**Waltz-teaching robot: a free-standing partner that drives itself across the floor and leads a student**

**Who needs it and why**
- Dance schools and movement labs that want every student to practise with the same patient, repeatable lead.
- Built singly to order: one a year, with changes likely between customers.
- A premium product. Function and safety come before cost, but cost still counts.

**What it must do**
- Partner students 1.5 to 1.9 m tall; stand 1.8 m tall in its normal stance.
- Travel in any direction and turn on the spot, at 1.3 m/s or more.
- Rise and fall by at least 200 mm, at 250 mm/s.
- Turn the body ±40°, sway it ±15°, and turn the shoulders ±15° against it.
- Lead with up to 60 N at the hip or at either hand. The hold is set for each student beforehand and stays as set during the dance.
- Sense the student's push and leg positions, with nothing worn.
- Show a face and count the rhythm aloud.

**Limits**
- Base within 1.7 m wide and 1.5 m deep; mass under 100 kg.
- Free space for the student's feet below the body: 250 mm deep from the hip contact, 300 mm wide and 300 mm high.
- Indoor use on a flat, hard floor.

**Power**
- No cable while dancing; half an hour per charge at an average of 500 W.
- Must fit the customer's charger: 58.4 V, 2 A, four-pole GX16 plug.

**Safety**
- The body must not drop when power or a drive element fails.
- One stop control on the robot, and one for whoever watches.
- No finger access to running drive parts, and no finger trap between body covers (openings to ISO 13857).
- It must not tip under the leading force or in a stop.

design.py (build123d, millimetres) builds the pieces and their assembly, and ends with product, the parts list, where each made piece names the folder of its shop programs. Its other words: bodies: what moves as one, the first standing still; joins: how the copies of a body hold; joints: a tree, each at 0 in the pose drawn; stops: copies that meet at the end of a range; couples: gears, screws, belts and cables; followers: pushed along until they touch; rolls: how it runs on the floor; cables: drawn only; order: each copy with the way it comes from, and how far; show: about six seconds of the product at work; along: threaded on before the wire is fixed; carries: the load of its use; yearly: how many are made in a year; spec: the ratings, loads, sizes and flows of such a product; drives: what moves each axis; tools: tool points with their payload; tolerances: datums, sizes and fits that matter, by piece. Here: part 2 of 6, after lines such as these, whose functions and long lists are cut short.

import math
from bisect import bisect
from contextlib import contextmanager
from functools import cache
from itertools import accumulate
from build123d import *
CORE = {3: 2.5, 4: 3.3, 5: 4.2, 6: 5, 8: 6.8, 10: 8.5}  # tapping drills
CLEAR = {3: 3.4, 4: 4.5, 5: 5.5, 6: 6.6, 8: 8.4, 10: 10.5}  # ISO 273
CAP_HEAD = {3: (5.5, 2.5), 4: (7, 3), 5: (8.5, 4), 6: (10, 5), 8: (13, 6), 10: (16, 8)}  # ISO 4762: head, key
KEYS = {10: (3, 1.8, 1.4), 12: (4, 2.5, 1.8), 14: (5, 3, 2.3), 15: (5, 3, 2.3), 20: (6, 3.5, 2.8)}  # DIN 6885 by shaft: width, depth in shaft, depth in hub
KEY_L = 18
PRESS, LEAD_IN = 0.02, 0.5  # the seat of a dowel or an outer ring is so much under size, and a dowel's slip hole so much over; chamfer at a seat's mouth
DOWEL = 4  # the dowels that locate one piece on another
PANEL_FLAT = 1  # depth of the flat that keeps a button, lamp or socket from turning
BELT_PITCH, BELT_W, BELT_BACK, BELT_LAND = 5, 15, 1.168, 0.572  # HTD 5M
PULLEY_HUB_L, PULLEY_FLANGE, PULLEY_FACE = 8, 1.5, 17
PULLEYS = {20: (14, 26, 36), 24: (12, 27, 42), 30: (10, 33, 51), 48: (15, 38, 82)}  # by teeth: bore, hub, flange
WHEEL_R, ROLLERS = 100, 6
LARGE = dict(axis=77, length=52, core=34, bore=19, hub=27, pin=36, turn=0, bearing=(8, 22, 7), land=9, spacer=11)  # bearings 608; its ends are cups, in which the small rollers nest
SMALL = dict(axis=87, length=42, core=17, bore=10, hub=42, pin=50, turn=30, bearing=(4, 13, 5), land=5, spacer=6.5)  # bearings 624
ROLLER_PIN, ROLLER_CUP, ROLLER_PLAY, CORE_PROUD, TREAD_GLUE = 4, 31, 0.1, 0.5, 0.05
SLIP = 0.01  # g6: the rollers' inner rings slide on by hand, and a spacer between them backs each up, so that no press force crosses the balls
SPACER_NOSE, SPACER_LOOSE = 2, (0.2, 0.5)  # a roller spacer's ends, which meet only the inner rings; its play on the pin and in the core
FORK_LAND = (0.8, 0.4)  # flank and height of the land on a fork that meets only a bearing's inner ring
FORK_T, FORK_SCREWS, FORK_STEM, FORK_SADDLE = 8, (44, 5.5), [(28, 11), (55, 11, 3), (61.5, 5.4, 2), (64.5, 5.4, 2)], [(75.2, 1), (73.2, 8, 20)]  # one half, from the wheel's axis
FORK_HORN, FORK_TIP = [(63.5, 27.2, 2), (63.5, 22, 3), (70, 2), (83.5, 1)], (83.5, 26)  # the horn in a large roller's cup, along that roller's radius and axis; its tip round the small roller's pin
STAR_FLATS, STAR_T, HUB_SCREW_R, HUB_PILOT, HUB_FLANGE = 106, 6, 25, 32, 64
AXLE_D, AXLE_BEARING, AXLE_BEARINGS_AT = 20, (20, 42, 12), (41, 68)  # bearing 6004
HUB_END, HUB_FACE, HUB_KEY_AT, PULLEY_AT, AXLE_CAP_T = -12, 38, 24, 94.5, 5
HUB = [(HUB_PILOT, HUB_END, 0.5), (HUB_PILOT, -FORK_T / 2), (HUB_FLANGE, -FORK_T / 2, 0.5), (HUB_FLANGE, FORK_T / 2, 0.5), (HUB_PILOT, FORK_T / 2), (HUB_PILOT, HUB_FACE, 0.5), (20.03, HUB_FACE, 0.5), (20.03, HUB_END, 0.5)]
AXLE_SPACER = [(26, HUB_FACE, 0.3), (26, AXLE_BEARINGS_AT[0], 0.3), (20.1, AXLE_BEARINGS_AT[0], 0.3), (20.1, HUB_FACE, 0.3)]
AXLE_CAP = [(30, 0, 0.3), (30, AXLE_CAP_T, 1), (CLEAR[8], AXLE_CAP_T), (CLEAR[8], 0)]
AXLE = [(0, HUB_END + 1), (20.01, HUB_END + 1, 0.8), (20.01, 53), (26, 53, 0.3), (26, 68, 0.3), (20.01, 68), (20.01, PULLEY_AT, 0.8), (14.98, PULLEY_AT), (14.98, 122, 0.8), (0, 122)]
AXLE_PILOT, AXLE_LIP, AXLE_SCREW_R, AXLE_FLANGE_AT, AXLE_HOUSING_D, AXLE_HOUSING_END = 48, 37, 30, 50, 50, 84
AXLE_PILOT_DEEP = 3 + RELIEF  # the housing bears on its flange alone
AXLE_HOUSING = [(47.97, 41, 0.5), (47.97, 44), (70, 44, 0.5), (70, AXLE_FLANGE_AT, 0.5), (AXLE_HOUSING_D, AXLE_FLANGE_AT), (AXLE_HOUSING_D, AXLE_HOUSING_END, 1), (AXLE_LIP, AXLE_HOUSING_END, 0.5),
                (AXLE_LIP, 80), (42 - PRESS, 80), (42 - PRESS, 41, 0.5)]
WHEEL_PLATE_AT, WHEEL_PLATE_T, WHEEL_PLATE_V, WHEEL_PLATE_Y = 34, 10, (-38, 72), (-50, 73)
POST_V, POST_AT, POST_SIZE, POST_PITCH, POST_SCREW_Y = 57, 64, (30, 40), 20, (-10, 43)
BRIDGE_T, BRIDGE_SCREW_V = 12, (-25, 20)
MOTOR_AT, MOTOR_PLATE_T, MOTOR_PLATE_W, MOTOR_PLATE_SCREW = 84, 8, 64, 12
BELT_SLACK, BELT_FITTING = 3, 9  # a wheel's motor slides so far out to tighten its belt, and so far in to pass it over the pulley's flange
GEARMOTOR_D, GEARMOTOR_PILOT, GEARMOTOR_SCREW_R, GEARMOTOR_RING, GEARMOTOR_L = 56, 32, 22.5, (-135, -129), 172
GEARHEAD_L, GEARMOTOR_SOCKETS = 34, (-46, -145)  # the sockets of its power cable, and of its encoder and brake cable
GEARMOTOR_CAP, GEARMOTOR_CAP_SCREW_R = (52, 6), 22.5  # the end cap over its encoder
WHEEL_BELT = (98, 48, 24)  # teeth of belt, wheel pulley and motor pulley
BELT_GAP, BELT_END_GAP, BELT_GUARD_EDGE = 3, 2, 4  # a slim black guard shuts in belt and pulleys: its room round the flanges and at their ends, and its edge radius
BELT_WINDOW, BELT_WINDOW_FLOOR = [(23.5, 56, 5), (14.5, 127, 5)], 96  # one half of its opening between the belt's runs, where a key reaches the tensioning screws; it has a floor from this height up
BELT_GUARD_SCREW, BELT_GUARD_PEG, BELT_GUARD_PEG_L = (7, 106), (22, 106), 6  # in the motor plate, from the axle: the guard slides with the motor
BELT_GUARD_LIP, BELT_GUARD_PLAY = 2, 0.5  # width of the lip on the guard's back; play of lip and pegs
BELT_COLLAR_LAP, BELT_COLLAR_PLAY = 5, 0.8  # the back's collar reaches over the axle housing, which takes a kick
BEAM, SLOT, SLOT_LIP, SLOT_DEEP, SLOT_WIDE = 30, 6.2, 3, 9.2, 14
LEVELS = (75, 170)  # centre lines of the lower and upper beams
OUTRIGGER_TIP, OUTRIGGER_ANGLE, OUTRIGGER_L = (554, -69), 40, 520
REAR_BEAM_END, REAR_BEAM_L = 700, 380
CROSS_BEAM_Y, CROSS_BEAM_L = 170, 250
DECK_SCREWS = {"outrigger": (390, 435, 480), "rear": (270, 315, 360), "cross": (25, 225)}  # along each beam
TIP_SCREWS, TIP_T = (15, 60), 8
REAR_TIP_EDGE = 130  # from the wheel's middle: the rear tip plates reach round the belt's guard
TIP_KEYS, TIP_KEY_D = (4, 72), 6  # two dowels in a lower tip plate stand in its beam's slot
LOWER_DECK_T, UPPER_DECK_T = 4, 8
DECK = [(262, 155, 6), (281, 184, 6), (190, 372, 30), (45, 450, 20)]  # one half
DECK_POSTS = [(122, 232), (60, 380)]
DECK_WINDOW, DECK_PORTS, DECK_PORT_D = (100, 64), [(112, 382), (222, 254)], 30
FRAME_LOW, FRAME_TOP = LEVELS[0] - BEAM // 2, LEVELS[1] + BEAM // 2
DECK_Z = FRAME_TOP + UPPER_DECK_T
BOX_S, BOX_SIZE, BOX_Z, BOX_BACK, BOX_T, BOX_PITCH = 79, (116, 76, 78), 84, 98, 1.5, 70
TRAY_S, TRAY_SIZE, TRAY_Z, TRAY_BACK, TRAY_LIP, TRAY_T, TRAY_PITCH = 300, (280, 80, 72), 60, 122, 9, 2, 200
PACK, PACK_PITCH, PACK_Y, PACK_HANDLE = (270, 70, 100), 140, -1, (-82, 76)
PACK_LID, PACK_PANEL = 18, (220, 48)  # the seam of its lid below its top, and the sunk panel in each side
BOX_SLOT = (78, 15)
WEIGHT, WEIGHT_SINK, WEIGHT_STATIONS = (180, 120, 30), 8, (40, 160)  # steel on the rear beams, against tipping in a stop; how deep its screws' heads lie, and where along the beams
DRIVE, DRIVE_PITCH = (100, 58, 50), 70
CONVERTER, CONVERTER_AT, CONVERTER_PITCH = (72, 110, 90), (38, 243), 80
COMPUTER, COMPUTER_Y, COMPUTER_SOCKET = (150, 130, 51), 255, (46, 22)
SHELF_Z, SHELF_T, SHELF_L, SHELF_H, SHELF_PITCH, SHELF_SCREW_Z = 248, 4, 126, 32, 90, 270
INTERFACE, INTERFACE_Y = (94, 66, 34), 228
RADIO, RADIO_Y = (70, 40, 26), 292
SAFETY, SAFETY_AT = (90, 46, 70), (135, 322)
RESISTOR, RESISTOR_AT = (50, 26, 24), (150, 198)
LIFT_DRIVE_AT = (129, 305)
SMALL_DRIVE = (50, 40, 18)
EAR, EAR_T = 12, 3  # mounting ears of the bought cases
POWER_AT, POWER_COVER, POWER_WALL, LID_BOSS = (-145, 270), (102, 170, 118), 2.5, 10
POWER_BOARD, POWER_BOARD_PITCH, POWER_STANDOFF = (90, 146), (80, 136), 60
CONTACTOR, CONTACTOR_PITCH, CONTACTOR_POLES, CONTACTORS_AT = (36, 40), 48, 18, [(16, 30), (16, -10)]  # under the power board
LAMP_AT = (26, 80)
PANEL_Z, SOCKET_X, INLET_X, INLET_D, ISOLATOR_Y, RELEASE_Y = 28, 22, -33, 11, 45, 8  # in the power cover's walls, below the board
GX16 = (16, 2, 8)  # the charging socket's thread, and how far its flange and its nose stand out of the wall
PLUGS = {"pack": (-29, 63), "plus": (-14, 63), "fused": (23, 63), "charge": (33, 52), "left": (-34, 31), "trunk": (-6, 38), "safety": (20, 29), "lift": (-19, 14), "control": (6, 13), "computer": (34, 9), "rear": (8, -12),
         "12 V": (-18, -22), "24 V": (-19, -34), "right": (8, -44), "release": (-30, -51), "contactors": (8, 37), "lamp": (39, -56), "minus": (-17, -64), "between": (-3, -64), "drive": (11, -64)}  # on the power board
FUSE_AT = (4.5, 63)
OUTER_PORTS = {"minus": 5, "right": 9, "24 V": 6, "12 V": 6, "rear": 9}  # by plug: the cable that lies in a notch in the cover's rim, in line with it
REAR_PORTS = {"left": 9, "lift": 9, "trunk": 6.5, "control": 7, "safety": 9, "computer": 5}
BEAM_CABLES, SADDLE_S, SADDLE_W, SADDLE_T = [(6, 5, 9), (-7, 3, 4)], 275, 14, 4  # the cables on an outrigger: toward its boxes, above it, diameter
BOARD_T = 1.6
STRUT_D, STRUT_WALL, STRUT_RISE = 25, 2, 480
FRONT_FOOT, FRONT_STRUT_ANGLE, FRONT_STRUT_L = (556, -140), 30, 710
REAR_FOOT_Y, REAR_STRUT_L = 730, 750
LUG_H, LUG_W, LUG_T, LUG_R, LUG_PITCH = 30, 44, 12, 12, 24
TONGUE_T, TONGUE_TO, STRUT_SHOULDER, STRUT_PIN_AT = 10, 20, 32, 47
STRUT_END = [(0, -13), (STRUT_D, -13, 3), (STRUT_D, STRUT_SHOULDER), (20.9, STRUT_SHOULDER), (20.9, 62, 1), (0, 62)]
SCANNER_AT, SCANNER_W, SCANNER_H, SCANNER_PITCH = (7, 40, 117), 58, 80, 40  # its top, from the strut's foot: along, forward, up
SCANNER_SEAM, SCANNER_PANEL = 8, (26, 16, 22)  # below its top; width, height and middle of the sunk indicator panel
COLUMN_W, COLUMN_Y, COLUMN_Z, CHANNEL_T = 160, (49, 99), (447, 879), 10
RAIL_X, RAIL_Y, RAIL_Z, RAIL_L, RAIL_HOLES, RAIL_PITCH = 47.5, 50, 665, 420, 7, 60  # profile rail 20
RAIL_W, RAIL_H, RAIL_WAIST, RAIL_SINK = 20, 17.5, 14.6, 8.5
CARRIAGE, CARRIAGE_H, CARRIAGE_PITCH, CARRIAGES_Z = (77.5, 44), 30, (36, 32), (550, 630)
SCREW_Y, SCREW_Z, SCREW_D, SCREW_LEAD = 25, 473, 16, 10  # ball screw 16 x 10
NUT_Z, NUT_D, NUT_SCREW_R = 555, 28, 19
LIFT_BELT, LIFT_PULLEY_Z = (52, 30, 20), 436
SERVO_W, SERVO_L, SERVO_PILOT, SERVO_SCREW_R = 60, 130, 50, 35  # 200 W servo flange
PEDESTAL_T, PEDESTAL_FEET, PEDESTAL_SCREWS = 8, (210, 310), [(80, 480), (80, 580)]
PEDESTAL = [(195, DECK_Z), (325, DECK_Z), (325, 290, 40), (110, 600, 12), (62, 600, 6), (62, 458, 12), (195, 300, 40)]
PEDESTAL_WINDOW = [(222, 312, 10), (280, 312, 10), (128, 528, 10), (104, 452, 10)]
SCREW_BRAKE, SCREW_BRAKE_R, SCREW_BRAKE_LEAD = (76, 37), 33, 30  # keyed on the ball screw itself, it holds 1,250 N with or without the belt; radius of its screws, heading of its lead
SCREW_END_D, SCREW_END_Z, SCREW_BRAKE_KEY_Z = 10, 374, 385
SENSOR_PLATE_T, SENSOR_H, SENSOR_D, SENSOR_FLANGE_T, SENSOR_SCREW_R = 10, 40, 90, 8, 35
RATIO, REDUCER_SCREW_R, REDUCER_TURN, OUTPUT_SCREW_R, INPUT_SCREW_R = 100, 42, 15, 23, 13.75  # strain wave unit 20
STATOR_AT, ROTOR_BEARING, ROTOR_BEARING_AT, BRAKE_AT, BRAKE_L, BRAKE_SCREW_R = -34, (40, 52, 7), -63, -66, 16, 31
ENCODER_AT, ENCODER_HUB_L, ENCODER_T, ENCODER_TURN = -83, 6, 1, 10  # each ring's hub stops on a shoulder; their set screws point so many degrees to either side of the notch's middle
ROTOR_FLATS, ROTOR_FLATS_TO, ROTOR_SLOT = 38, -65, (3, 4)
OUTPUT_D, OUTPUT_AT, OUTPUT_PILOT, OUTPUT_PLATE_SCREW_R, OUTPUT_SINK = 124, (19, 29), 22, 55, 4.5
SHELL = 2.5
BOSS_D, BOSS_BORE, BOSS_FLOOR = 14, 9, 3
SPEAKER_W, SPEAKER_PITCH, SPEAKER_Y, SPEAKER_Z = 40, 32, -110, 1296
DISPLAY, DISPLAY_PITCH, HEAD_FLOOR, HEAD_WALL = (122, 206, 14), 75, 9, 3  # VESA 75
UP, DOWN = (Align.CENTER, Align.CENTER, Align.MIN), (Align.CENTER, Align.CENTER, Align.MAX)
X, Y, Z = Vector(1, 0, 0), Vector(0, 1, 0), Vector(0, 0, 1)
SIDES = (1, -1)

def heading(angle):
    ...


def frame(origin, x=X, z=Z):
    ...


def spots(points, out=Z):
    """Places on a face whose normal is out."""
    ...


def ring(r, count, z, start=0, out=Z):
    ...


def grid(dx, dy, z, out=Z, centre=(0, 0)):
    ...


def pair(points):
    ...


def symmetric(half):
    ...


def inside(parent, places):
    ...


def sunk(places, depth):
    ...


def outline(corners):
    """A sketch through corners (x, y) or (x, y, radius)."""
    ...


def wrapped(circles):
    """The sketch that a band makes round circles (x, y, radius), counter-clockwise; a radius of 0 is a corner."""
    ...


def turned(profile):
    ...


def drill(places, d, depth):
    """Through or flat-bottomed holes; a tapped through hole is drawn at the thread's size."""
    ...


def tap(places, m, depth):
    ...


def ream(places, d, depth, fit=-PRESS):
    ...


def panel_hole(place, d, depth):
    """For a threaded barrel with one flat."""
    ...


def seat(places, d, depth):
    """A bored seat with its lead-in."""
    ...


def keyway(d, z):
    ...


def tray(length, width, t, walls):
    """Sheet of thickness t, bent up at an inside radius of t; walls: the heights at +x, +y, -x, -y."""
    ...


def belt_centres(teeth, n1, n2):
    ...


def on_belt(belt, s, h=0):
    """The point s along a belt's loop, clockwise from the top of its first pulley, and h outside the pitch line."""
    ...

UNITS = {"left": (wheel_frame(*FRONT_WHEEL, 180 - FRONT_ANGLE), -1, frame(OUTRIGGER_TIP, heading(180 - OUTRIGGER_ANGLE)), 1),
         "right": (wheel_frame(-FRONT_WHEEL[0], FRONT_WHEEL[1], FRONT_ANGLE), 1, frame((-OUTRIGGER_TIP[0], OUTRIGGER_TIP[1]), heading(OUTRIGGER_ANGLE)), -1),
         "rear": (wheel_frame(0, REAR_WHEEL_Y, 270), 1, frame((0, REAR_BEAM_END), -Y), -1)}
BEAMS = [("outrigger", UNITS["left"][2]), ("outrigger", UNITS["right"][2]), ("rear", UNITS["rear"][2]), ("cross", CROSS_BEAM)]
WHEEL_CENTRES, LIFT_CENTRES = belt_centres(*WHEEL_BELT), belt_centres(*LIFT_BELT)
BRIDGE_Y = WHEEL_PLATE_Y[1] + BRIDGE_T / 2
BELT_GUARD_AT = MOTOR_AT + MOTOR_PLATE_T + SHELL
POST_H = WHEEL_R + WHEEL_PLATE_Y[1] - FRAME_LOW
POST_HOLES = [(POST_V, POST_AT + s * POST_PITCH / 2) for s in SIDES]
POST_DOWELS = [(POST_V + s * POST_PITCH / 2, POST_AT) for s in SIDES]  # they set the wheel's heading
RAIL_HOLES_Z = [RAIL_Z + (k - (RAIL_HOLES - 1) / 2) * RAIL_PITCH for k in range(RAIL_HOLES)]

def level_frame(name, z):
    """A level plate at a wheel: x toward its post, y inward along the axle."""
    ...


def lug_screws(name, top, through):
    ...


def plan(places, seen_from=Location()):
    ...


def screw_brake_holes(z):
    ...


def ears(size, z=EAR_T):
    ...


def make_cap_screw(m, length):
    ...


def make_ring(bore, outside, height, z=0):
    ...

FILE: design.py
@cache
def make_pulley(belt, second):
    teeth, centre = belt[1 + second], belt_centres(*belt)
    bore, hub, flange = PULLEYS[teeth]
    width, _, deep = KEYS[bore]
    tip, length = teeth * BELT_PITCH / (2 * math.pi) - BELT_LAND, PULLEY_HUB_L + 2 * PULLEY_FLANGE + PULLEY_FACE
    x, y = on_belt(belt, (centre // BELT_PITCH + 3.5 if second else belt[0] - 0.5) * BELT_PITCH)  # a tooth of the belt that is in mesh
    groove = outline([(0.3, 1.85), (-2.16, 1.5, 1.4), (-2.16, -1.5, 1.4), (0.3, -1.85)])
    with BuildPart() as pulley:
        with BuildSketch(Plane.XY.offset(PULLEY_HUB_L + PULLEY_FLANGE)):
            Circle(tip)
            with PolarLocations(tip, teeth, math.degrees(math.atan2(y, x - second * centre))):
                add(groove, mode=Mode.SUBTRACT)
        extrude(amount=PULLEY_FACE)
        with Locations((0, 0, PULLEY_HUB_L), (0, 0, length - PULLEY_FLANGE)):
            Cylinder(flange / 2, PULLEY_FLANGE, align=UP)
        Cylinder(hub / 2, PULLEY_HUB_L, align=UP)
        Hole(bore / 2)
        Box(bore / 2 + deep, width, length, align=(Align.MIN, Align.CENTER, Align.MIN), mode=Mode.SUBTRACT)
        for way in (X, Y):
            drill(spots([way * (hub / 2) + Z * (PULLEY_HUB_L / 2)], way), 4, hub / 2)
    return pulley.part


def pulley_screws(teeth):
    """Where the tips of a pulley's set screws bear: one on the key, one on the shaft."""
    bore = PULLEYS[teeth][0]
    return [(X, bore / 2 - KEYS[bore][1] + KEYS[bore][0]), (Y, bore / 2)]


@cache
def make_gearmotor():
    d, (ring_from, ring_to), (cap, step) = GEARMOTOR_D, GEARMOTOR_RING, GEARMOTOR_CAP
    cap_screws = ring(GEARMOTOR_CAP_SCREW_R, 4, 3 - GEARMOTOR_L, 45, -Z)
    with BuildPart() as case:
        add(turned([(0, -GEARMOTOR_L), (cap, -GEARMOTOR_L, 1), (cap, step - GEARMOTOR_L), (d + 2, step - GEARMOTOR_L, 1), (d + 2, ring_from), (d - 2, ring_from), (d - 2, ring_to), (d, ring_to),
                    (d, -GEARHEAD_L - 2, 0.6), (d - 2, -GEARHEAD_L - 2), (d - 2, -GEARHEAD_L), (d, -GEARHEAD_L, 0.6), (d, 0, 1), (GEARMOTOR_PILOT, 0), (GEARMOTOR_PILOT, 2), (12.1, 2), (12.1, -20), (0, -20)]))
        with Locations(*spots([(-d / 2 + 4, 0, z) for z in GEARMOTOR_SOCKETS], -X)):
            Cone(8, 6, 16, align=UP)
        drill(sunk(cap_screws, -3), 8, 3)
        with Locations(*cap_screws):
            add(make_cap_screw(3, 5))
        drill(ring(GEARMOTOR_SCREW_R, 4, 0, 45), 5, 10)
    return case.part


@cache
def make_motor_shaft(d, length, key_at):
    with BuildPart() as shaft:
        add(turned([(0, -19.9), (d, -19.9), (d, length, 0.5), (0, length)]))
        keyway(d, key_at)
    return shaft.part


@cache
def make_lift_servo():
    with BuildPart() as case:
        Box(SERVO_W, SERVO_W, SERVO_L, align=DOWN)
        chamfer(case.edges().filter_by(Axis.Z), 2.5)
        with Locations((0, 0, -8)):  # reliefs behind the flange
            with PolarLocations(SERVO_SCREW_R + 4, 4, 45):
                Cylinder(9, SERVO_L, align=DOWN, mode=Mode.SUBTRACT)
        Cylinder(SERVO_PILOT / 2, 3, align=UP)
        with Locations((SERVO_W / 2 + 6, 0, 30 - SERVO_L)):  # sockets of its two cables
            Box(12, 28, 26)
        drill([Pos(0, 0, 3)], 14.1, 23)
        drill(ring(SERVO_SCREW_R, 4, 0, 45), 5, 8)
    return case.part


@cache
def make_ball_screw():
    length, end = COLUMN_Z[1] - SCREW_Z, SCREW_END_Z - SCREW_Z
    with BuildPart() as screw:
        add(turned([(0, end), (SCREW_END_D, end, 0.5), (SCREW_END_D, -36), (12, -36), (12, 0), (SCREW_D, 0, 0.8), (SCREW_D, length, 0.8), (10, length), (10, length + 8), (9.6, length + 8), (9.6, length + 9.1),
                    (10, length + 9.1), (10, length + 11, 0.5), (0, length + 11)]))
        for z in (LIFT_PULLEY_Z - KEY_L / 2, SCREW_BRAKE_KEY_Z):
            keyway(SCREW_END_D, z - SCREW_Z)
    return screw.part


@cache
def make_lift_brake():
    d, length = SCREW_BRAKE
    with BuildPart() as brake:
        add(make_ring(19, d, 5))  # flange
        add(turned([(d, 10.8), (d, length, 1), (19, length), (19, 10.8)]))  # armature and magnet
        with Locations(*screw_brake_holes(0)):  # distance sleeves
            Cylinder(3.75, length, align=UP)
        drill(screw_brake_holes(length), 4.3, length)
    return brake.part


@cache
def make_lift_brake_rotor():
    width, _, deep = KEYS[SCREW_END_D]
    with BuildPart() as rotor:
        add(turned([(57, 5.15), (57, 10.65), (18, 10.65), (18, 19), (SCREW_END_D, 19), (SCREW_END_D, 5.15, 0.5)]))
        Box(SCREW_END_D / 2 + deep, width, SCREW_BRAKE[1], align=(Align.MIN, Align.CENTER, Align.MIN), mode=Mode.SUBTRACT)
    return rotor.part


@cache
def make_ball_nut():
    with BuildPart() as nut:
        Cylinder(24, 10, align=DOWN)
        Box(48, 40, 10, align=DOWN, mode=Mode.INTERSECT)
        add(turned([(0, 0), (NUT_D, 0), (NUT_D, 47, 0.8), (0, 47)]))
        Hole(SCREW_D / 2 + 0.2)
        drill(ring(NUT_SCREW_R, 4, 0, 45) + ring(NUT_SCREW_R, 2, 0), 5.5, 10)
    return nut.part


def rail_section(play):
    w, n, h = RAIL_W / 2 + play, RAIL_WAIST / 2 + play, RAIL_H
    return outline(symmetric([(w, -play), (w, 0.45 * h), (n, 0.58 * h), (n, 0.68 * h), (w, 0.8 * h), (w, 0.95 * h + play), (w - 0.05 * h, h + play)]))


@cache
def make_rail():
    with BuildPart() as rail:
        with BuildSketch(Plane.YZ):
            add(rail_section(0))
        extrude(amount=RAIL_L / 2, both=True)
        with Locations(*[(z - RAIL_Z, 0, RAIL_H) for z in RAIL_HOLES_Z]):
            CounterBoreHole(3, 4.75, RAIL_SINK)
    return rail.part


@cache
def make_carriage():
    with BuildPart() as carriage:
        with Locations((0, 0, 4.6)):
            Box(50.5, CARRIAGE[1], CARRIAGE_H - 4.6, align=UP)
            Box(CARRIAGE[0], CARRIAGE[1] - 1.4, CARRIAGE_H - 6, align=UP)  # end caps with wipers
        with BuildSketch(Plane.YZ):
            add(rail_section(0.15))
        extrude(amount=CARRIAGE[0], both=True, mode=Mode.SUBTRACT)
        drill(grid(*CARRIAGE_PITCH, CARRIAGE_H), 5, 6)
    return carriage.part


@cache
def make_limit_switch():
    return turned([(0, -26), (5, -26), (5, 0, 0.3), (0, 0)])


@cache
def make_reducer_housing():
    with BuildPart() as case:
        add(turned([(74, -25.5, 0.8), (74, 0), (95, 0), (95, 8), (74, 8), (74, 18, 0.8), (62.9, 18), (62.9, 2), (26.9, 2), (26.9, -25.5)]))
        drill(ring(REDUCER_SCREW_R, 12, 8, REDUCER_TURN), 3.5, 8)
    return case.part


@cache
def make_reducer_output():
    with BuildPart() as disc:
        add(turned([(62, 2.3, 0.5), (62, OUTPUT_AT[0], 0.5), (31, OUTPUT_AT[0]), (31, 18), (26.9, 18), (26.9, 2.3)]))
        drill(ring(OUTPUT_SCREW_R, 8, OUTPUT_AT[0], REDUCER_TURN), 4, 6)
    return disc.part


@cache
def make_reducer_input():
    with BuildPart() as shaft:
        add(turned([(34, -31.5), (34, -25.9), (26, -25.9), (26, 20, 0.5), (21, 20, 0.5), (21, -31.5)]))
        drill(ring(INPUT_SCREW_R, 6, -31.5, REDUCER_TURN, -Z), 3, 4.5)
    return shaft.part


@cache
def make_stator():
    with BuildPart() as stack:
        add(make_ring(51, 70, 10))
        with PolarLocations(25.5, 18):
            Box(2.4, 1.2, 10, align=UP, mode=Mode.SUBTRACT)  # slot mouths
    return stack.part


@cache
def make_windings():
    with BuildPart() as windings:
        add(turned([(66, -5, 1.5), (66, 0), (53.6, 0), (53.6, -5, 1.5)]))
        add(turned([(66, 10), (66, 15, 1.5), (53.6, 15, 1.5), (53.6, 10)]))
        with Locations((0, 0, -5), (0, 0, 15)):
            with PolarLocations(30, 18):
                Box(9, 1, 7.5, mode=Mode.SUBTRACT)  # between the coils
    return windings.part


@cache
def make_hall_board():
    with BuildPart() as board:
        add(make_ring(51.8, 63.8, 1.2, 15))
        with Locations((30, 0, 15)):  # where the phase and sensor leads leave
            Box(3.5, 8, 4, align=UP)
    return board.part


@cache
def make_rotor():
    with BuildPart() as rotor:
        add(make_ring(40, 49.8, 14, -2))
        with Locations((0, 0, 5)):
            with PolarLocations(24.9, 20):
                Box(5.4, 0.5, 14, mode=Mode.SUBTRACT)  # between the magnets
    return rotor.part


@cache
def make_brake():
    with BuildPart() as brake:
        add(turned([(70, -BRAKE_L, 0.5), (70, 0), (46, 0), (46, -2), (55, -2), (55, -5), (46, -5), (46, -BRAKE_L)]))
        with Locations(*ring(BRAKE_SCREW_R, 3, -BRAKE_L, out=-Z)):
            CounterBoreHole(1.7, 3, 4)
    return brake.part


@cache
def make_brake_disc():
    with BuildPart() as disc:
        add(turned([(45, -9), (45, -4.9), (54, -4.9), (54, -2.1), (45, -2.1), (45, -1), (0, -1), (0, -9)]))
        with BuildSketch():
            Circle(20.03)
            Rectangle(ROTOR_FLATS + 0.06, 42, mode=Mode.INTERSECT)
        extrude(amount=-9, mode=Mode.SUBTRACT)
    return disc.part


def ring_screw(r):
    """On the line of an encoder ring's set screw."""
    return spots([(r, 0, -ENCODER_HUB_L / 2)], X)


@cache
def make_encoder_ring(size):
    bore, hub, disc = size
    face = -ENCODER_HUB_L - ENCODER_T
    with BuildPart() as encoder:
        add(turned([(bore, 0, 0.3), (hub, 0, 0.3), (hub, -ENCODER_HUB_L), (disc, -ENCODER_HUB_L), (disc, face), (bore, face)]))
        drill(ring_screw(hub / 2), 3, hub / 2 - bore / 4)
    return encoder.part


# ---------------------------------------------------------------- Bought electrics
def case(size, sockets, threads=(), eared=False, fins=0):
    """A closed unit with its sockets (x, y, z, and their size), M4 threads underneath or two ears, and cooling grooves in its top."""
    with BuildPart() as unit:
        Box(*size, align=UP)
        fillet(unit.edges().filter_by(Axis.Z), 3)
        if fins:
            with Locations((0, 0, size[2])):
                with GridLocations(size[0] / (fins + 1), 1, fins, 1):
                    Box(size[0] / (fins + 1) / 2, size[1], 4, align=DOWN, mode=Mode.SUBTRACT)
        for socket in sockets:
            with Locations(socket[:3]):
                Box(*socket[3:])
        if eared:
            Box(size[0] + 2 * EAR, EAR, EAR_T, align=UP)
            drill(ears(size), CLEAR[4], EAR_T)
        if threads:
            drill(threads, 4, 8)
    return unit.part


def case_seam(length, width, corner, z):
    """The groove in which a case and its lid meet."""
    with BuildSketch(Plane.XY.offset(z)) as groove:
        Rectangle(length + 2, width + 2)
        RectangleRounded(length - 1.6, width - 1.6, corner - 0.8, mode=Mode.SUBTRACT)
    extrude(groove.sketch, amount=0.6, both=True, mode=Mode.SUBTRACT)


DRIVE_THREADS, PACK_THREADS = grid(DRIVE_PITCH, 0, 0, -Z), grid(PACK_PITCH, 0, 0, -Z)
CONVERTER_THREADS, COMPUTER_EARS, CONTACTOR_EARS = grid(0, CONVERTER_PITCH, 0, -Z), grid(0, COMPUTER[1] + EAR, EAR_T), grid(CONTACTOR_PITCH, 0, EAR_T)


@cache
def make_servo_drive():
    return case(DRIVE, [(x, 0, DRIVE[2] + 5, 14, 44, 10) for x in (-34, 0, 34)], DRIVE_THREADS)


@cache
def make_joint_drive():
    return case(SMALL_DRIVE, [(0, 0, SMALL_DRIVE[2] + 2, 46, 36, 4)], eared=True)


@cache
def make_battery():
    with BuildPart() as pack:
        add(case(PACK, [(0, 0, PACK[2] + 5, 24, 30, 10)], PACK_THREADS))
        case_seam(*PACK[:2], 3, PACK[2] - PACK_LID)
        with BuildSketch(*[Plane((0, s * PACK[1] / 2, (PACK[2] - PACK_LID) / 2), X, Y * s) for s in SIDES]):
            RectangleRounded(*PACK_PANEL, 5)
        extrude(amount=-1.5, mode=Mode.SUBTRACT)
        with Locations((PACK_HANDLE[0], 0, PACK[2])):  # handle
            Box(PACK_HANDLE[1], 24, 12, align=UP)
            Box(PACK_HANDLE[1] - 16, 24, 5, align=UP, mode=Mode.SUBTRACT)
    return pack.part


@cache
def make_converter():
    return case(CONVERTER, [(0, CONVERTER[1] / 2 + 5, CONVERTER[2] - 24, 44, 10, 14)], CONVERTER_THREADS, fins=7)


@cache
def make_computer():
    (_, length, height), (x, z) = COMPUTER, COMPUTER_SOCKET
    with BuildPart() as computer:
        add(case(COMPUTER, [(i * x, j * (length / 2 + 2), z, 44, 4, 16) for i in SIDES for j in SIDES]))
        Box(EAR, length + 2 * EAR, EAR_T, align=UP)
        drill(COMPUTER_EARS, CLEAR[4], EAR_T)
        with Locations(*spots([(0, j * length / 2, height / 2 + 5 * k) for j in SIDES for k in range(-2, 5)])):  # its fan draws in at the front and blows out at the back
            Box(40, 6, 3, mode=Mode.SUBTRACT)
    return computer.part


@cache
def make_safety_controller():
    return case(SAFETY, [(0, SAFETY[1] / 2 + 2, SAFETY[2] / 2, 80, 4, 24)], DRIVE_THREADS)


@cache
def make_contactor():
    d, height = CONTACTOR
    with BuildPart() as contactor:
        add(turned([(0, 0), (d, 0), (d, height, 2), (0, height)]))
        with BuildSketch():
            SlotOverall(CONTACTOR_PITCH + EAR, EAR)
        extrude(amount=EAR_T)
        with Locations(*grid(0, CONTACTOR_POLES, height)):
            Cylinder(4, 6, align=UP)
        drill(CONTACTOR_EARS, CLEAR[4], EAR_T)
    return contactor.part


@cache
def make_interface():
    return case(INTERFACE, [(0, 0, INTERFACE[2] + 2, 50, 16, 4)], eared=True)


@cache
def make_radio():
    return case(RADIO, [(0, RADIO[1] / 2 + 2, 14, 30, 4, 10), (26, 0, RADIO[2] + 25, 7, 7, 50)], eared=True)


@cache
def make_resistor():
    return case(RESISTOR, [(0, RESISTOR[1] / 2 + 2, 12, 16, 4, 8)], eared=True, fins=5)


@cache
def make_scanner():
    with BuildPart() as scanner:
        Box(SCANNER_W, SCANNER_W, 36, align=DOWN)
        fillet(scanner.edges().filter_by(Axis.Z), 5)
        case_seam(SCANNER_W, SCANNER_W, 5, -SCANNER_SEAM)
        with BuildSketch(Plane((0, SCANNER_W / 2, -SCANNER_PANEL[2]), X, Y)):
            RectangleRounded(*SCANNER_PANEL[:2], 3)
        extrude(amount=-2, mode=Mode.SUBTRACT)
        add(turned([(0, -SCANNER_H), (40, -SCANNER_H, 2), (50, -SCANNER_H + 14), (54, -42), (50, -42), (50, -36), (0, -36)]))  # window round the mirror
        drill(grid(SCANNER_PITCH, 0, 0), 4, 8)
    return scanner.part


@cache
def make_force_sensor():
    under = SENSOR_H - SENSOR_FLANGE_T
    with BuildPart() as sensor:
        add(turned([(SENSOR_D, 0, 1), (SENSOR_D, under - 4), (SENSOR_D - 6, under - 4), (SENSOR_D - 6, under), (OUTPUT_D, under, 0.5), (OUTPUT_D, SENSOR_H, 0.5), (OUTPUT_PILOT, SENSOR_H, 0.5), (OUTPUT_PILOT, 0, 0.5)]))
        drill(ring(OUTPUT_PLATE_SCREW_R, 4, SENSOR_H, 45), CLEAR[6], SENSOR_FLANGE_T)
        drill(ring(SENSOR_SCREW_R, 4, 0, 45, -Z), 6, 9)
        drill(ring(SENSOR_SCREW_R, 2, 0, out=-Z), DOWEL + PRESS, 7)
    return sensor.part


@cache
def make_display():
    with BuildPart() as display:
        with BuildSketch():
            RectangleRounded(*DISPLAY[:2], 6)
        extrude(amount=-DISPLAY[2])
        with Locations((0, -10, -DISPLAY[2])):  # housing of its computer, with the socket at the lower end
            Box(50, 90, 36, align=DOWN)
        drill(grid(DISPLAY_PITCH, DISPLAY_PITCH, -DISPLAY[2], -Z), 4, 8)
    return display.part


@cache
def make_speaker():
    with BuildPart() as speaker:
        with BuildSketch():
            RectangleRounded(SPEAKER_W, SPEAKER_W, 4)
        extrude(amount=-2)
        add(turned([(0, -20), (22, -20), (22, -11), (35, -2), (0, -2)]))
        Cone(6, 16, 5, align=DOWN, mode=Mode.SUBTRACT)
        drill(grid(SPEAKER_PITCH, SPEAKER_PITCH, 0), CLEAR[3], 2)
    return speaker.part


@cache
def make_panel_body(d, depth, collar, height):
    """A button, lamp, switch or socket: threaded barrel with a flat behind the panel, collar in front, and a bore for its head."""
    with BuildPart() as body:
        add(turned([(0, -depth), (d - 3, -depth), (d - 3, -12), (d, -12), (d, 0), (collar, 0), (collar, height, 0.5), (d - 4, height), (d - 4, -4), (0, -4)]))
        with Locations((d - PANEL_FLAT, 0)):
            Box(d, d, depth, align=DOWN, mode=Mode.SUBTRACT)
    return body.part


@cache
def make_panel_head(d, head, low, top):
    with BuildPart() as knob:
        add(turned([(0, -4), (d - 4, -4), (d - 4, low), (head, low), (head, top), (0, top)]))
        fillet(knob.edges().sort_by(Axis.Z)[-1], 0.5 * (top - low))
    return knob.part


@cache
def make_charging_socket():
    d, flange, nose = GX16
    with BuildPart() as socket:
        add(make_panel_body(d, 16, d + 3, flange))
        add(turned([(d, flange), (d, nose, 0.5), (d - 4, nose), (d - 4, flange)]))
    return socket.part


@cache
def make_charging_cap():
    d, flange, nose = GX16
    return turned([(d, flange + 1, 0.3), (d + 3, flange + 1), (d + 3, nose + 4, 1), (0, nose + 4), (0, nose), (d, nose)])


# ---------------------------------------------------------------- Made pieces: wheels
def core_profile(size):
    half, hub, (_, outside, width) = size["length"] / 2, size["hub"] / 2, size["bearing"]
    end = [(ROLLER_CUP, half), (ROLLER_CUP, hub)] * (hub < half) + [(outside - PRESS / 2, hub, 0.3), (outside - PRESS / 2, hub - width), (size["bore"], hub - width)]
    return [(size["core"], -half, 0.3), (size["core"], half, 0.3)] + end + [(d, -z, *edge) for d, z, *edge in end[::-1]]


def roller_spacer_profile(size):
    """Its waist keeps it near the core's axis until the pin comes."""
    (pin, _, width), nose = size["bearing"], size["spacer"]
    half, waist = size["hub"] / 2 - width, size["bore"] - 2 * SPACER_LOOSE[1]
    end = [(waist, half - SPACER_NOSE, 0.3), (nose, half - SPACER_NOSE), (nose, half), (pin + SPACER_LOOSE[0], half)]
    return end + [(d, -z, *edge) for d, z, *edge in end[::-1]]


def crown(size, z):
    """A tread's radius so far from its middle: it follows the wheel's rim."""
    return math.sqrt(WHEEL_R ** 2 - z ** 2) - size["axis"]


def tread(size):
    half, inner = size["length"] / 2 - CORE_PROUD, size["core"] / 2 + TREAD_GLUE
    edge = crown(size, half)
    with BuildPart() as piece:
        with BuildSketch(Plane.XZ):
            with BuildLine():
                Polyline((edge, half), (inner, half), (inner, -half), (edge, -half))
                ThreePointArc((edge, -half), (crown(size, 0), 0), (edge, half))
            make_face()
        revolve(axis=Axis.Z)
    return piece.part


@cache
def make_large_core():
    return turned(core_profile(LARGE))


@cache
def make_small_core():
    return turned(core_profile(SMALL))


@cache
def make_large_roller_spacer():
    return turned(roller_spacer_profile(LARGE))


@cache
def make_small_roller_spacer():
    return turned(roller_spacer_profile(SMALL))


@cache
def make_large_tread():
    return tread(LARGE)


@cache
def make_small_tread():
    return tread(SMALL)


def roller_frames(size):
    return [Rot(0, 0, size["turn"] + k * 360 / ROLLERS) * Pos(size["axis"], 0, 0) * Rot(90, 0, 0) for k in range(ROLLERS)]


FORKS = [Rot(0, 0, SMALL["turn"] + k * 360 / ROLLERS) for k in range(ROLLERS)]
FORK_FACES = {name: size["hub"] / 2 + ROLLER_PLAY for name, size in (("large", LARGE), ("small", SMALL))}
ROLLER_AXLE_END = [(LARGE["bearing"][0] - SLIP, FORK_FACES["large"], 0.3), (ROLLER_PIN, FORK_FACES["large"]), (ROLLER_PIN, LARGE["pin"] / 2, 0.4), (0, LARGE["pin"] / 2)]
ROLLER_AXLE = [(d, -z, *edge) for d, z, *edge in ROLLER_AXLE_END[::-1]] + ROLLER_AXLE_END


@cache
def make_roller_axle():
    """A large roller's: its shoulders stand between the horns of two forks."""
    return turned(ROLLER_AXLE)


def by_large_roller(r, along, side=1):
    """A point of a fork, given along the radius and the axis of the large roller on that side."""
    return tuple(heading(side * SMALL["turn"]) * r + heading(side * (SMALL["turn"] - 90)) * along)[:2]


def fork_screws(z):
    return grid(0, 2 * FORK_SCREWS[1], z, centre=(FORK_SCREWS[0], 0))


def fork_pin_holes():
    """Each pin or axle is pressed into the horn at -y, and slips into one at +y."""
    small = [frame((SMALL["axis"], s * FORK_TIP[1]), Z, Y * s) for s in SIDES]
    large = [frame(by_large_roller(LARGE["axis"], FORK_FACES["large"], s), Z, heading(s * (SMALL["turn"] + 90))) for s in SIDES]
    return [(place, d + s * PRESS) for places, d in ((small, ROLLER_PIN - SLIP), (large, ROLLER_PIN)) for s, place in zip(SIDES, places)]


@cache
def make_roller_fork():
    """x runs out from the wheel's axis. It holds both ends of a small roller's pin, and one end of each neighbour's axle."""
    flank, height = FORK_LAND
    cheek, face = (FORK_FACES[k] + height for k in ("small", "large"))
    land = lambda size, at: [(size["axis"] + s * (size["land"] / 2 + wider), at - up) for s in (-1, 1) for wider, up in ((0, height), (flank, 0))[::s]]
    (*under, (r0, round0), (r1, round1)), (low, tip), ((deep, corner), saddle) = FORK_HORN, FORK_TIP, FORK_SADDLE
    horn = [(*by_large_roller(r, along), *radius) for r, along, *radius in [*under, (r0, face, round0), *land(LARGE, face), (r1, face, round1)]]
    half = FORK_STEM + horn + [(low, tip), (SMALL["axis"] + SMALL["land"] / 2 + flank, tip, 0.5), *land(SMALL, cheek)[::-1], (deep, cheek, corner), saddle]
    with BuildPart() as fork:
        with BuildSketch():
            add(outline([(x, -y, *r) for x, y, *r in half] + half[::-1]))
            Circle(HUB_FLANGE / 2, mode=Mode.SUBTRACT)
        extrude(amount=FORK_T / 2, both=True)
        drill(fork_screws(FORK_T / 2), CLEAR[4], FORK_T)
        for place, d in fork_pin_holes():
            drill([place], d, 10)
    return fork.part


@cache
def make_star_plate():
    with BuildPart() as star:
        with BuildSketch() as face:
            RegularPolygon(STAR_FLATS / 2, ROLLERS, major_radius=False, rotation=SMALL["turn"])
            fillet(face.vertices(), 10)
            Circle(HUB_PILOT / 2 + 0.1, mode=Mode.SUBTRACT)
        extrude(amount=STAR_T)
        drill(ring(HUB_SCREW_R, 3, STAR_T, SMALL["turn"]), CLEAR[5], STAR_T)
        for k, d in enumerate((CLEAR[4], 4)):  # of a fork's two screws, one goes in from each side
            drill([fork * fork_screws(STAR_T)[k] for fork in FORKS], d, STAR_T)
    return star.part


@cache
def make_wheel_hub():
    width, _, deep = KEYS[AXLE_D]
    with BuildPart() as hub:
        add(turned(HUB))
        Box(AXLE_D / 2 + deep, width, 100, align=(Align.MIN, Align.CENTER, Align.CENTER), mode=Mode.SUBTRACT)
        drill(ring(HUB_SCREW_R, 6, FORK_T / 2, SMALL["turn"]), 5, FORK_T)
    return hub.part


@cache
def make_axle_spacer():
    return turned(AXLE_SPACER)


@cache
def make_axle_cap():
    return turned(AXLE_CAP)

@cache
def make_axle():
    with BuildPart() as axle:
        add(turned(AXLE))
        keyway(AXLE_D, HUB_KEY_AT)
        keyway(PULLEYS[WHEEL_BELT[1]][0], PULLEY_AT + KEY_L / 2 + 1)
        tap(spots([(0, 0, AXLE[0][1])], -Z), 8, 16)
    return axle.part


@cache
def make_axle_housing():
    with BuildPart() as housing:
        add(turned(AXLE_HOUSING))
        drill(ring(AXLE_SCREW_R, 4, AXLE_FLANGE_AT, 45), CLEAR[5], 6)
    return housing.part


@cache
def make_right_wheel_plate():
    (v0, v1), (y0, y1) = WHEEL_PLATE_V, WHEEL_PLATE_Y
    with BuildPart() as plate:
        with BuildSketch():
            add(outline([(v0, y0, 16), (v1, y0, 4), (v1, y1), (v0, y1)]))
            Circle(AXLE_LIP / 2, mode=Mode.SUBTRACT)
        extrude(amount=WHEEL_PLATE_T)
        seat([Pos(0, 0, WHEEL_PLATE_T)], AXLE_PILOT, AXLE_PILOT_DEEP)
        drill(ring(AXLE_SCREW_R, 4, WHEEL_PLATE_T, 45), 5, WHEEL_PLATE_T)
        drill([Pos(POST_V, y, WHEEL_PLATE_T) for y in POST_SCREW_Y], CLEAR[6], WHEEL_PLATE_T)
        tap(spots([(v, y1, WHEEL_PLATE_T / 2) for v in BRIDGE_SCREW_V], Y), 5, 10)
    return plate.part


@cache
def make_left_wheel_plate():
    with BuildPart() as plate:
        add(mirror(make_right_wheel_plate(), about=Plane.YZ, mode=Mode.PRIVATE))
    return plate.part


@cache
def make_wheel_post():
    with BuildPart() as post:
        Box(*POST_SIZE, POST_H, align=UP)
        tap(grid(0, POST_PITCH, POST_H) + grid(0, POST_PITCH, 0, -Z), 6, 17)
        tap(spots([(0, POST_SIZE[1] / 2, y + WHEEL_R - FRAME_LOW) for y in POST_SCREW_Y], Y), 6, 12)
        ream(grid(POST_PITCH, 0, 0, -Z), DOWEL, 9, PRESS)
    return post.part


@cache
def make_bridge():
    (v0, v1), top = WHEEL_PLATE_V, BRIDGE_T / 2
    with BuildPart() as bridge:
        with BuildSketch():
            add(outline([(v0, WHEEL_PLATE_AT, 2), (v1, WHEEL_PLATE_AT, 2), (v1, MOTOR_AT, 2), (v0, MOTOR_AT, 2)]))
        extrude(amount=top, both=True)
        drill([Pos(*p, top) for p in POST_HOLES], CLEAR[6], BRIDGE_T)
        drill([Pos(v, WHEEL_PLATE_AT + WHEEL_PLATE_T / 2, top) for v in BRIDGE_SCREW_V], CLEAR[5], BRIDGE_T)
        tap(spots(pair([(MOTOR_PLATE_SCREW, MOTOR_AT, 0)]), Y), 6, 12)
    return bridge.part


@cache
def make_motor_plate():
    half, foot = MOTOR_PLATE_W / 2, BRIDGE_Y - WHEEL_CENTRES
    with BuildPart() as plate:
        with BuildSketch():
            add(outline([(-half, foot - 12, 4), (half, foot - 12, 4), (half, half, 12), (-half, half, 12)]))
            Circle(GEARMOTOR_PILOT / 2 + 0.1, mode=Mode.SUBTRACT)
            with Locations(*pair([(MOTOR_PLATE_SCREW, foot + (BELT_FITTING - BELT_SLACK) / 2)])):  # the belt is tightened in these
                SlotCenterToCenter(BELT_FITTING + BELT_SLACK, CLEAR[6], rotation=90, mode=Mode.SUBTRACT)
        extrude(amount=MOTOR_PLATE_T)
        drill(ring(GEARMOTOR_SCREW_R, 4, MOTOR_PLATE_T, 45), CLEAR[5], MOTOR_PLATE_T)
        for (v, y), d in ((BELT_GUARD_SCREW, 4), (BELT_GUARD_PEG, CLEAR[4])):
            drill(spots(pair([(v, y - WHEEL_CENTRES, MOTOR_PLATE_T)])), d, MOTOR_PLATE_T)
    return plate.part


def round_belt(out):
    """The room of a wheel's belt and pulleys, grown by out; y runs up from the axle."""
    large, small = (PULLEYS[teeth][2] / 2 + BELT_GAP + out for teeth in WHEEL_BELT[1:])
    return wrapped([(0, -BELT_SLACK, large), (0, WHEEL_CENTRES, small)])


def round_axle(r, z):
    """What a circle about the axle sweeps on the guard's back as the motor slides."""
    with BuildSketch(Plane.XY.offset(z)) as slot:
        with Locations((0, (BELT_FITTING - BELT_SLACK) / 2)):
            SlotCenterToCenter(BELT_FITTING + BELT_SLACK, 2 * r, rotation=90)
    return slot.sketch


def belt_guard_screws(z):
    return spots(pair([(*BELT_GUARD_SCREW, z)]))


def belt_window(t):
    """Cuts the opening between the belt's runs, and the screw holes above it, through a floor of thickness t."""
    with BuildSketch() as opening:
        add(outline(symmetric(BELT_WINDOW)))
        split(bisect_by=Plane.XZ.offset(-BELT_WINDOW_FLOOR))
    extrude(opening.sketch, amount=t, mode=Mode.SUBTRACT)
    drill(belt_guard_screws(t), CLEAR[4], t)


@cache
def make_belt_guard_back():
    """Lies on the motor plate and closes the guard toward the wheel. It ends below the motor's pulley, where the plate itself does so."""
    top = WHEEL_CENTRES - PULLEYS[WHEEL_BELT[2]][2] / 2 - BELT_GAP
    mouth = AXLE_HOUSING_END - BELT_COLLAR_LAP - MOTOR_AT - MOTOR_PLATE_T
    bore, peg = AXLE_HOUSING_D / 2 + BELT_COLLAR_PLAY, CLEAR[4] - BELT_GUARD_PLAY
    with BuildPart() as back:
        extrude(round_belt(SHELL), amount=SHELL)
        with BuildSketch(Plane.XY.offset(SHELL)):  # the lip that places the guard
            add(round_belt(-BELT_GUARD_PLAY))
            add(round_belt(-BELT_GUARD_PLAY - BELT_GUARD_LIP), mode=Mode.SUBTRACT)
        extrude(amount=SHELL)
        chamfer(back.faces().sort_by(Axis.Z)[-1].outer_wire().edges(), LEAD_IN)
        split(bisect_by=Plane.XZ.offset(-top))
        extrude(round_axle(bore + SHELL, 0), amount=mouth)  # collar
        extrude(round_axle(bore, mouth), amount=BELT_COLLAR_LAP + BELT_COLLAR_PLAY, mode=Mode.SUBTRACT)
        extrude(round_axle(AXLE_D / 2 + BELT_END_GAP, 0), amount=mouth, mode=Mode.SUBTRACT)
        extrude(round_axle(PULLEYS[WHEEL_BELT[1]][1] / 2 + BELT_GAP, 0), amount=SHELL, mode=Mode.SUBTRACT)  # room for the pulley's hub
        belt_window(SHELL)
        with Locations(*pair([BELT_GUARD_PEG])):
            add(turned([(0, -BELT_GUARD_PEG_L), (peg, -BELT_GUARD_PEG_L, LEAD_IN), (peg, 0), (0, 0)]))
    return back.part


@cache
def make_belt_guard():
    """Stands on its back, and follows the belt's loop outside and inside."""
    room = PULLEY_AT + PULLEY_HUB_L + 2 * PULLEY_FLANGE + PULLEY_FACE + BELT_END_GAP - BELT_GUARD_AT
    window = outline(symmetric(BELT_WINDOW))
    with BuildPart() as guard:
        extrude(round_belt(SHELL), amount=room + SHELL)
        fillet(guard.edges().group_by(Axis.Z)[-1], BELT_GUARD_EDGE)
        offset(amount=-SHELL, openings=guard.faces().sort_by(Axis.Z)[0])
        with BuildSketch():  # the wall inside the loop
            add(window)
            offset(amount=SHELL)
        extrude(amount=room)
        extrude(Pos(0, 0, BOSS_FLOOR) * window, amount=room + SHELL, mode=Mode.SUBTRACT)
        chamfer(guard.faces().sort_by(Axis.Z)[-1].inner_wires()[0].edges(), LEAD_IN)
        belt_window(BOSS_FLOOR)
        drill(inside(Pos(0, WHEEL_CENTRES), ring(GEARMOTOR_SCREW_R, 4, -SHELL, 45, -Z)), CAP_HEAD[5][0] + BELT_GAP, 6)  # room for the heads of the motor's screws
    return guard.part


# ---------------------------------------------------------------- Made pieces: base
def beam_section():
    face, lip, floor = BEAM / 2, BEAM / 2 - SLOT_LIP, BEAM / 2 - SLOT_DEEP
    half = [(3.6, floor), (SLOT_WIDE / 2, floor + 3.4), (SLOT_WIDE / 2, lip), (SLOT / 2, lip), (SLOT / 2, face), (face - 1.5, face)]
    side = half[::-1] + [(-x, y) for x, y in half]
    return [tuple(heading(90 * k) * x + heading(90 * k + 90) * y)[:2] for k in range(4) for x, y in side]


def profile_beam(length, tapped=0):
    with BuildPart() as beam:
        with BuildSketch(Plane.YZ):
            Polygon(*beam_section(), align=None)
            Circle(CORE[6] / 2, mode=Mode.SUBTRACT)
        extrude(amount=length)
        if tapped:
            drill(spots([(0, 0, 0)], -X) + spots([(length, 0, 0)], X), 6, tapped)
    return beam.part


@cache
def make_outrigger_beam():
    return profile_beam(OUTRIGGER_L)


@cache
def make_rear_beam():
    return profile_beam(REAR_BEAM_L)


@cache
def make_cross_beam():
    return profile_beam(CROSS_BEAM_L)


@cache
def make_deck_post():
    return profile_beam(FRAME_TOP - FRAME_LOW, 15)


def deck(t):
    with BuildPart() as plate:
        with BuildSketch():
            add(outline(symmetric(DECK)))
        extrude(amount=t)
        drill([beam * Pos(s, 0, t) for kind, beam in BEAMS for s in DECK_SCREWS[kind]] + [Pos(*p, t) for p in pair(DECK_POSTS)], CLEAR[6], t)
    return plate.part


@cache
def make_lower_deck():
    with BuildPart() as plate:
        add(deck(LOWER_DECK_T))
        drill([Pos(*p) * q for p in pair([CONVERTER_AT]) for q in CONVERTER_THREADS] + inside(Pos(*SAFETY_AT), DRIVE_THREADS), CLEAR[4], LOWER_DECK_T)
    return plate.part


LIFT_DRIVE = frame(LIFT_DRIVE_AT, Y)
PEDESTAL_X = (COLUMN_W + PEDESTAL_T) / 2
POWER_EARS = grid(0, POWER_COVER[1] + EAR, EAR_T)
CONTACTOR_SCREWS = [Pos(*p) * q for p in CONTACTORS_AT for q in CONTACTOR_EARS]


@cache
def make_upper_deck():
    t = UPPER_DECK_T
    with BuildPart() as plate:
        add(deck(t))
        with BuildSketch():
            with Locations((0, COMPUTER_Y)):
                RectangleRounded(*DECK_WINDOW, 12)
            with Locations(*pair(DECK_PORTS)):
                Circle(DECK_PORT_D / 2)
        extrude(amount=t, mode=Mode.SUBTRACT)
        drill([Pos(*p, t) for p in pair([(PEDESTAL_X, y) for y in PEDESTAL_FEET])], CLEAR[6], t)
        drill(inside(LIFT_DRIVE, DRIVE_THREADS), CLEAR[4], t)
        drill(inside(Pos(*RESISTOR_AT), ears(RESISTOR, t)) + inside(Pos(*POWER_AT, t - EAR_T), POWER_EARS + CONTACTOR_SCREWS) + inside(Pos(0, COMPUTER_Y, t - EAR_T), COMPUTER_EARS), 4, t)
        drill(grid(*POWER_BOARD_PITCH, t, centre=POWER_AT), 3, t)
    return plate.part


def tip_plate(name, corners):
    seen, beam = level_frame(name, 0), UNITS[name][2]
    on_beam = lambda s, t=0: plan([beam * Pos(s, t * UNITS[name][3], 0)], seen)[0]
    far = TIP_KEYS[1] + 8
    with BuildPart() as plate:
        with BuildSketch():
            add(outline(corners[0] + [(*on_beam(far, -BEAM / 2), 5), (*on_beam(far, BEAM / 2), 5)] + corners[1]))
        extrude(amount=TIP_T / 2, both=True)
        drill([Pos(*p, TIP_T / 2) for p in POST_HOLES + [on_beam(s) for s in TIP_SCREWS] + plan(lug_screws(name, False, 0), seen)], CLEAR[6], TIP_T)
        drill([Pos(*p, TIP_T / 2) for p in POST_DOWELS], DOWEL - PRESS, TIP_T)
        drill([Pos(*on_beam(s), TIP_T / 2) for s in TIP_KEYS], TIP_KEY_D - PRESS, TIP_T)
    return plate.part


POST_CORNERS = [(POST_V + s * POST_SIZE[0] / 2, POST_AT - POST_SIZE[1] / 2, 2) for s in (-1, 1)]


@cache
def make_front_tip_plate():
    return tip_plate("right", (POST_CORNERS + [(72, 90, 40), (136, 196, 40)], [(42, 198, 12)]))


@cache
def make_rear_tip_plate():
    return tip_plate("rear", (POST_CORNERS + [(72, 160, 30)], [(-15, REAR_TIP_EDGE, 6), (42, REAR_TIP_EDGE, 6)]))


def drive_box(slotted):
    length, width, height = BOX_SIZE
    with BuildPart() as box:
        add(tray(length, width, BOX_T, (height, BOX_BACK, height, height)))
        drill(spots(pair([(BOX_PITCH / 2, width / 2, LEVELS[1] - BOX_Z)]), Y), CLEAR[6], BOX_T)
        drill(DRIVE_THREADS, CLEAR[4], BOX_T)
        if slotted:
            with BuildSketch(Plane.XZ.offset(width / 2)):
                with Locations((0, height / 2)):
                    SlotOverall(*BOX_SLOT)
            extrude(amount=-BOX_T, mode=Mode.SUBTRACT)
    return box.part


@cache
def make_drive_box():
    return drive_box(False)


@cache
def make_slotted_drive_box():
    return drive_box(True)


@cache
def make_battery_tray():
    length, width, height = TRAY_SIZE
    with BuildPart() as piece:
        add(tray(length, width, TRAY_T, (height, TRAY_BACK, height, TRAY_LIP)))
        drill(spots(pair([(TRAY_PITCH / 2, width / 2, z - TRAY_Z) for z in LEVELS]), Y), CLEAR[6], TRAY_T)
        drill(inside(Pos(0, PACK_Y), PACK_THREADS), CLEAR[4], TRAY_T)
    return piece.part


@cache
def make_rear_weight():
    length, height, t = WEIGHT
    holes = grid(WEIGHT_STATIONS[1] - WEIGHT_STATIONS[0], LEVELS[1] - LEVELS[0], t)
    with BuildPart() as weight:
        Box(length, height, t, align=UP)
        drill(holes, CLEAR[6], t)
        drill(holes, CAP_HEAD[6][0] + 1, WEIGHT_SINK)
    return weight.part


@cache
def make_cable_saddle():
    """Screwed to an outrigger's side, it holds the cables down on its top. x runs toward the boxes, y up from the beam."""
    side, top = -BEAM / 2, max(h + d / 2 for _, h, d in BEAM_CABLES) + 3.5
    with BuildPart() as saddle:
        with BuildSketch():
            add(outline([(side - SADDLE_T, -24, 1), (side, -24), (side, 0), (14, 0), (14, top, 3), (side - SADDLE_T, top, 3)]))
            for t, h, d in BEAM_CABLES:
                with Locations((t, 0)):
                    SlotCenterToCenter(2 * h, d, rotation=90, mode=Mode.SUBTRACT)
        extrude(amount=SADDLE_W / 2, both=True)
        drill(spots([(side - SADDLE_T, side, 0)], -X), CLEAR[6], SADDLE_T)
    return saddle.part


def shelf_screws(out):
    return [p for s in SIDES for p in spots([(s * (COLUMN_W / 2 + out), j * SHELF_PITCH / 2, SHELF_SCREW_Z - SHELF_Z) for j in SIDES], X * s)]


SHELF_Y = PEDESTAL[0][0] + SHELF_L / 2


@cache
def make_shelf():
    with BuildPart() as shelf:
        add(tray(COLUMN_W, SHELF_L, SHELF_T, (SHELF_H, 0, SHELF_H, 0)))
        drill(shelf_screws(0), 4, SHELF_T)
        for size, y in ((INTERFACE, INTERFACE_Y), (RADIO, RADIO_Y)):
            drill(inside(Pos(0, y - SHELF_Y), ears(size, SHELF_T)), 4, SHELF_T)
    return shelf.part


@cache
def make_pedestal():
    t = PEDESTAL_T
    with BuildPart() as plate:
        with BuildSketch():
            with Locations((0, -DECK_Z)):
                add(outline(PEDESTAL))
                add(outline(PEDESTAL_WINDOW), mode=Mode.SUBTRACT)
        extrude(amount=t / 2, both=True)
        drill([Pos(y, z - DECK_Z, t / 2) for y, z in PEDESTAL_SCREWS], CLEAR[6], t)
        drill([Pos(SHELF_Y + s * SHELF_PITCH / 2, SHELF_SCREW_Z - DECK_Z, t / 2) for s in SIDES], CLEAR[4], t)
        tap(spots([(y, 0, 0) for y in PEDESTAL_FEET], -Y), 5, 14)
    return plate.part


def outer_wall(y, z):
    return frame((-POWER_COVER[0] / 2, y, z), Z, -X)


def rear_wall(x, z):
    return frame((x, POWER_COVER[1] / 2, z), Z, Y)


POWER = Pos(*POWER_AT, DECK_Z)
POWER_LAMP = frame((LAMP_AT[0], -POWER_COVER[1] / 2, LAMP_AT[1]), Z, -Y)
POWER_SOCKET, POWER_INLET = rear_wall(SOCKET_X, PANEL_Z), rear_wall(INLET_X, PANEL_Z)
POWER_ISOLATOR, POWER_RELEASE = outer_wall(ISOLATOR_Y, PANEL_Z), outer_wall(RELEASE_Y, PANEL_Z)
POWER_PORTS = [(outer_wall(PLUGS[name][1], POWER_COVER[2]), d) for name, d in OUTER_PORTS.items()] + [(rear_wall(PLUGS[name][0], POWER_COVER[2]), d) for name, d in REAR_PORTS.items()]
LID_SCREWS = grid(POWER_COVER[0] - LID_BOSS - 2, POWER_COVER[1] - LID_BOSS - 2, 0)


@cache
def make_power_cover():
    width, length, height = POWER_COVER
    with BuildPart() as cover:
        with BuildSketch():
            RectangleRounded(width, length, 5)
        extrude(amount=height)
        with BuildSketch():
            RectangleRounded(2 * EAR, length + 2 * EAR, 4)
        extrude(amount=EAR_T)
        with BuildSketch():
            RectangleRounded(width - 2 * POWER_WALL, length - 2 * POWER_WALL, 2.5)
        extrude(amount=height, mode=Mode.SUBTRACT)
        with Locations(*sunk(LID_SCREWS, -height)):
            Cylinder(LID_BOSS / 2, 14, align=DOWN)
        insert_holes(sunk(LID_SCREWS, -height))
        for place, d in POWER_PORTS:  # finished leads are laid into the rim, and the lid holds them
            with BuildSketch(Plane(place)):
                SlotCenterToCenter(d, d)
            extrude(amount=-POWER_WALL, mode=Mode.SUBTRACT)
        drill(POWER_EARS, CLEAR[4], EAR_T)
        drill([POWER_INLET], INLET_D, POWER_WALL)
        for place, d in ((POWER_LAMP, 12), (POWER_SOCKET, 16), (POWER_RELEASE, 16), (POWER_ISOLATOR, 22)):
            panel_hole(place, d, POWER_WALL)
    return cover.part


@cache
def make_power_lid():
    with BuildPart() as lid:
        with BuildSketch():
            RectangleRounded(*POWER_COVER[:2], 5)
            with GridLocations(1, 12, 1, 7):  # vents
                SlotOverall(56, 4, mode=Mode.SUBTRACT)
        extrude(amount=EAR_T)
        drill(sunk(LID_SCREWS, -EAR_T), CLEAR[4], EAR_T)
    return lid.part


@cache
def make_power_board():
    with BuildPart() as board:
        Box(*POWER_BOARD, BOARD_T, align=UP)
        drill(grid(*POWER_BOARD_PITCH, BOARD_T), 3.2, BOARD_T)
        drill([Pos(*FUSE_AT, BOARD_T)], 2.4, BOARD_T)  # peg of the main fuse's holder
    return board.part


# ---------------------------------------------------------------- Made pieces: struts
def strut_tube(length):
    with BuildPart() as tube:
        add(make_ring(STRUT_D - 2 * STRUT_WALL, STRUT_D, length - 2 * STRUT_SHOULDER, STRUT_SHOULDER))
        drill(spots([(STRUT_D / 2, 0, z) for z in (STRUT_PIN_AT, length - STRUT_PIN_AT)], X), 4 - PRESS, STRUT_D)
    return tube.part


@cache
def make_front_strut():
    return strut_tube(FRONT_STRUT_L)


@cache
def make_rear_strut():
    return strut_tube(REAR_STRUT_L)


@cache
def make_strut_end():
    with BuildPart() as end:
        add(turned(STRUT_END))
        with Locations((0, -STRUT_D / 2, TONGUE_TO), (0, TONGUE_T + STRUT_D / 2, TONGUE_TO)):  # flats for the lug and the washer
            Box(STRUT_D, STRUT_D, 40, align=DOWN, mode=Mode.SUBTRACT)
        drill(spots([(0, TONGUE_T, 0)], Y), CLEAR[8], TONGUE_T)
        drill(spots([(STRUT_D / 2, 0, STRUT_PIN_AT)], X), 4 - PRESS, STRUT_D)
    return end.part


@cache
def make_strut_lug():
    with BuildPart() as lug:
        with BuildSketch():
            add(wrapped([(-LUG_W / 2, 0, 0), (LUG_W / 2, 0, 0), (LUG_W / 2, 12, 0), (0, LUG_H, LUG_R), (-LUG_W / 2, 12, 0)]))
        extrude(amount=LUG_T / 2, both=True)
        drill([Pos(0, LUG_H, LUG_T / 2)], 8, LUG_T)
        tap(spots(pair([(LUG_PITCH / 2, 0, 0)]), -Y), 6, 10)
    return lug.part
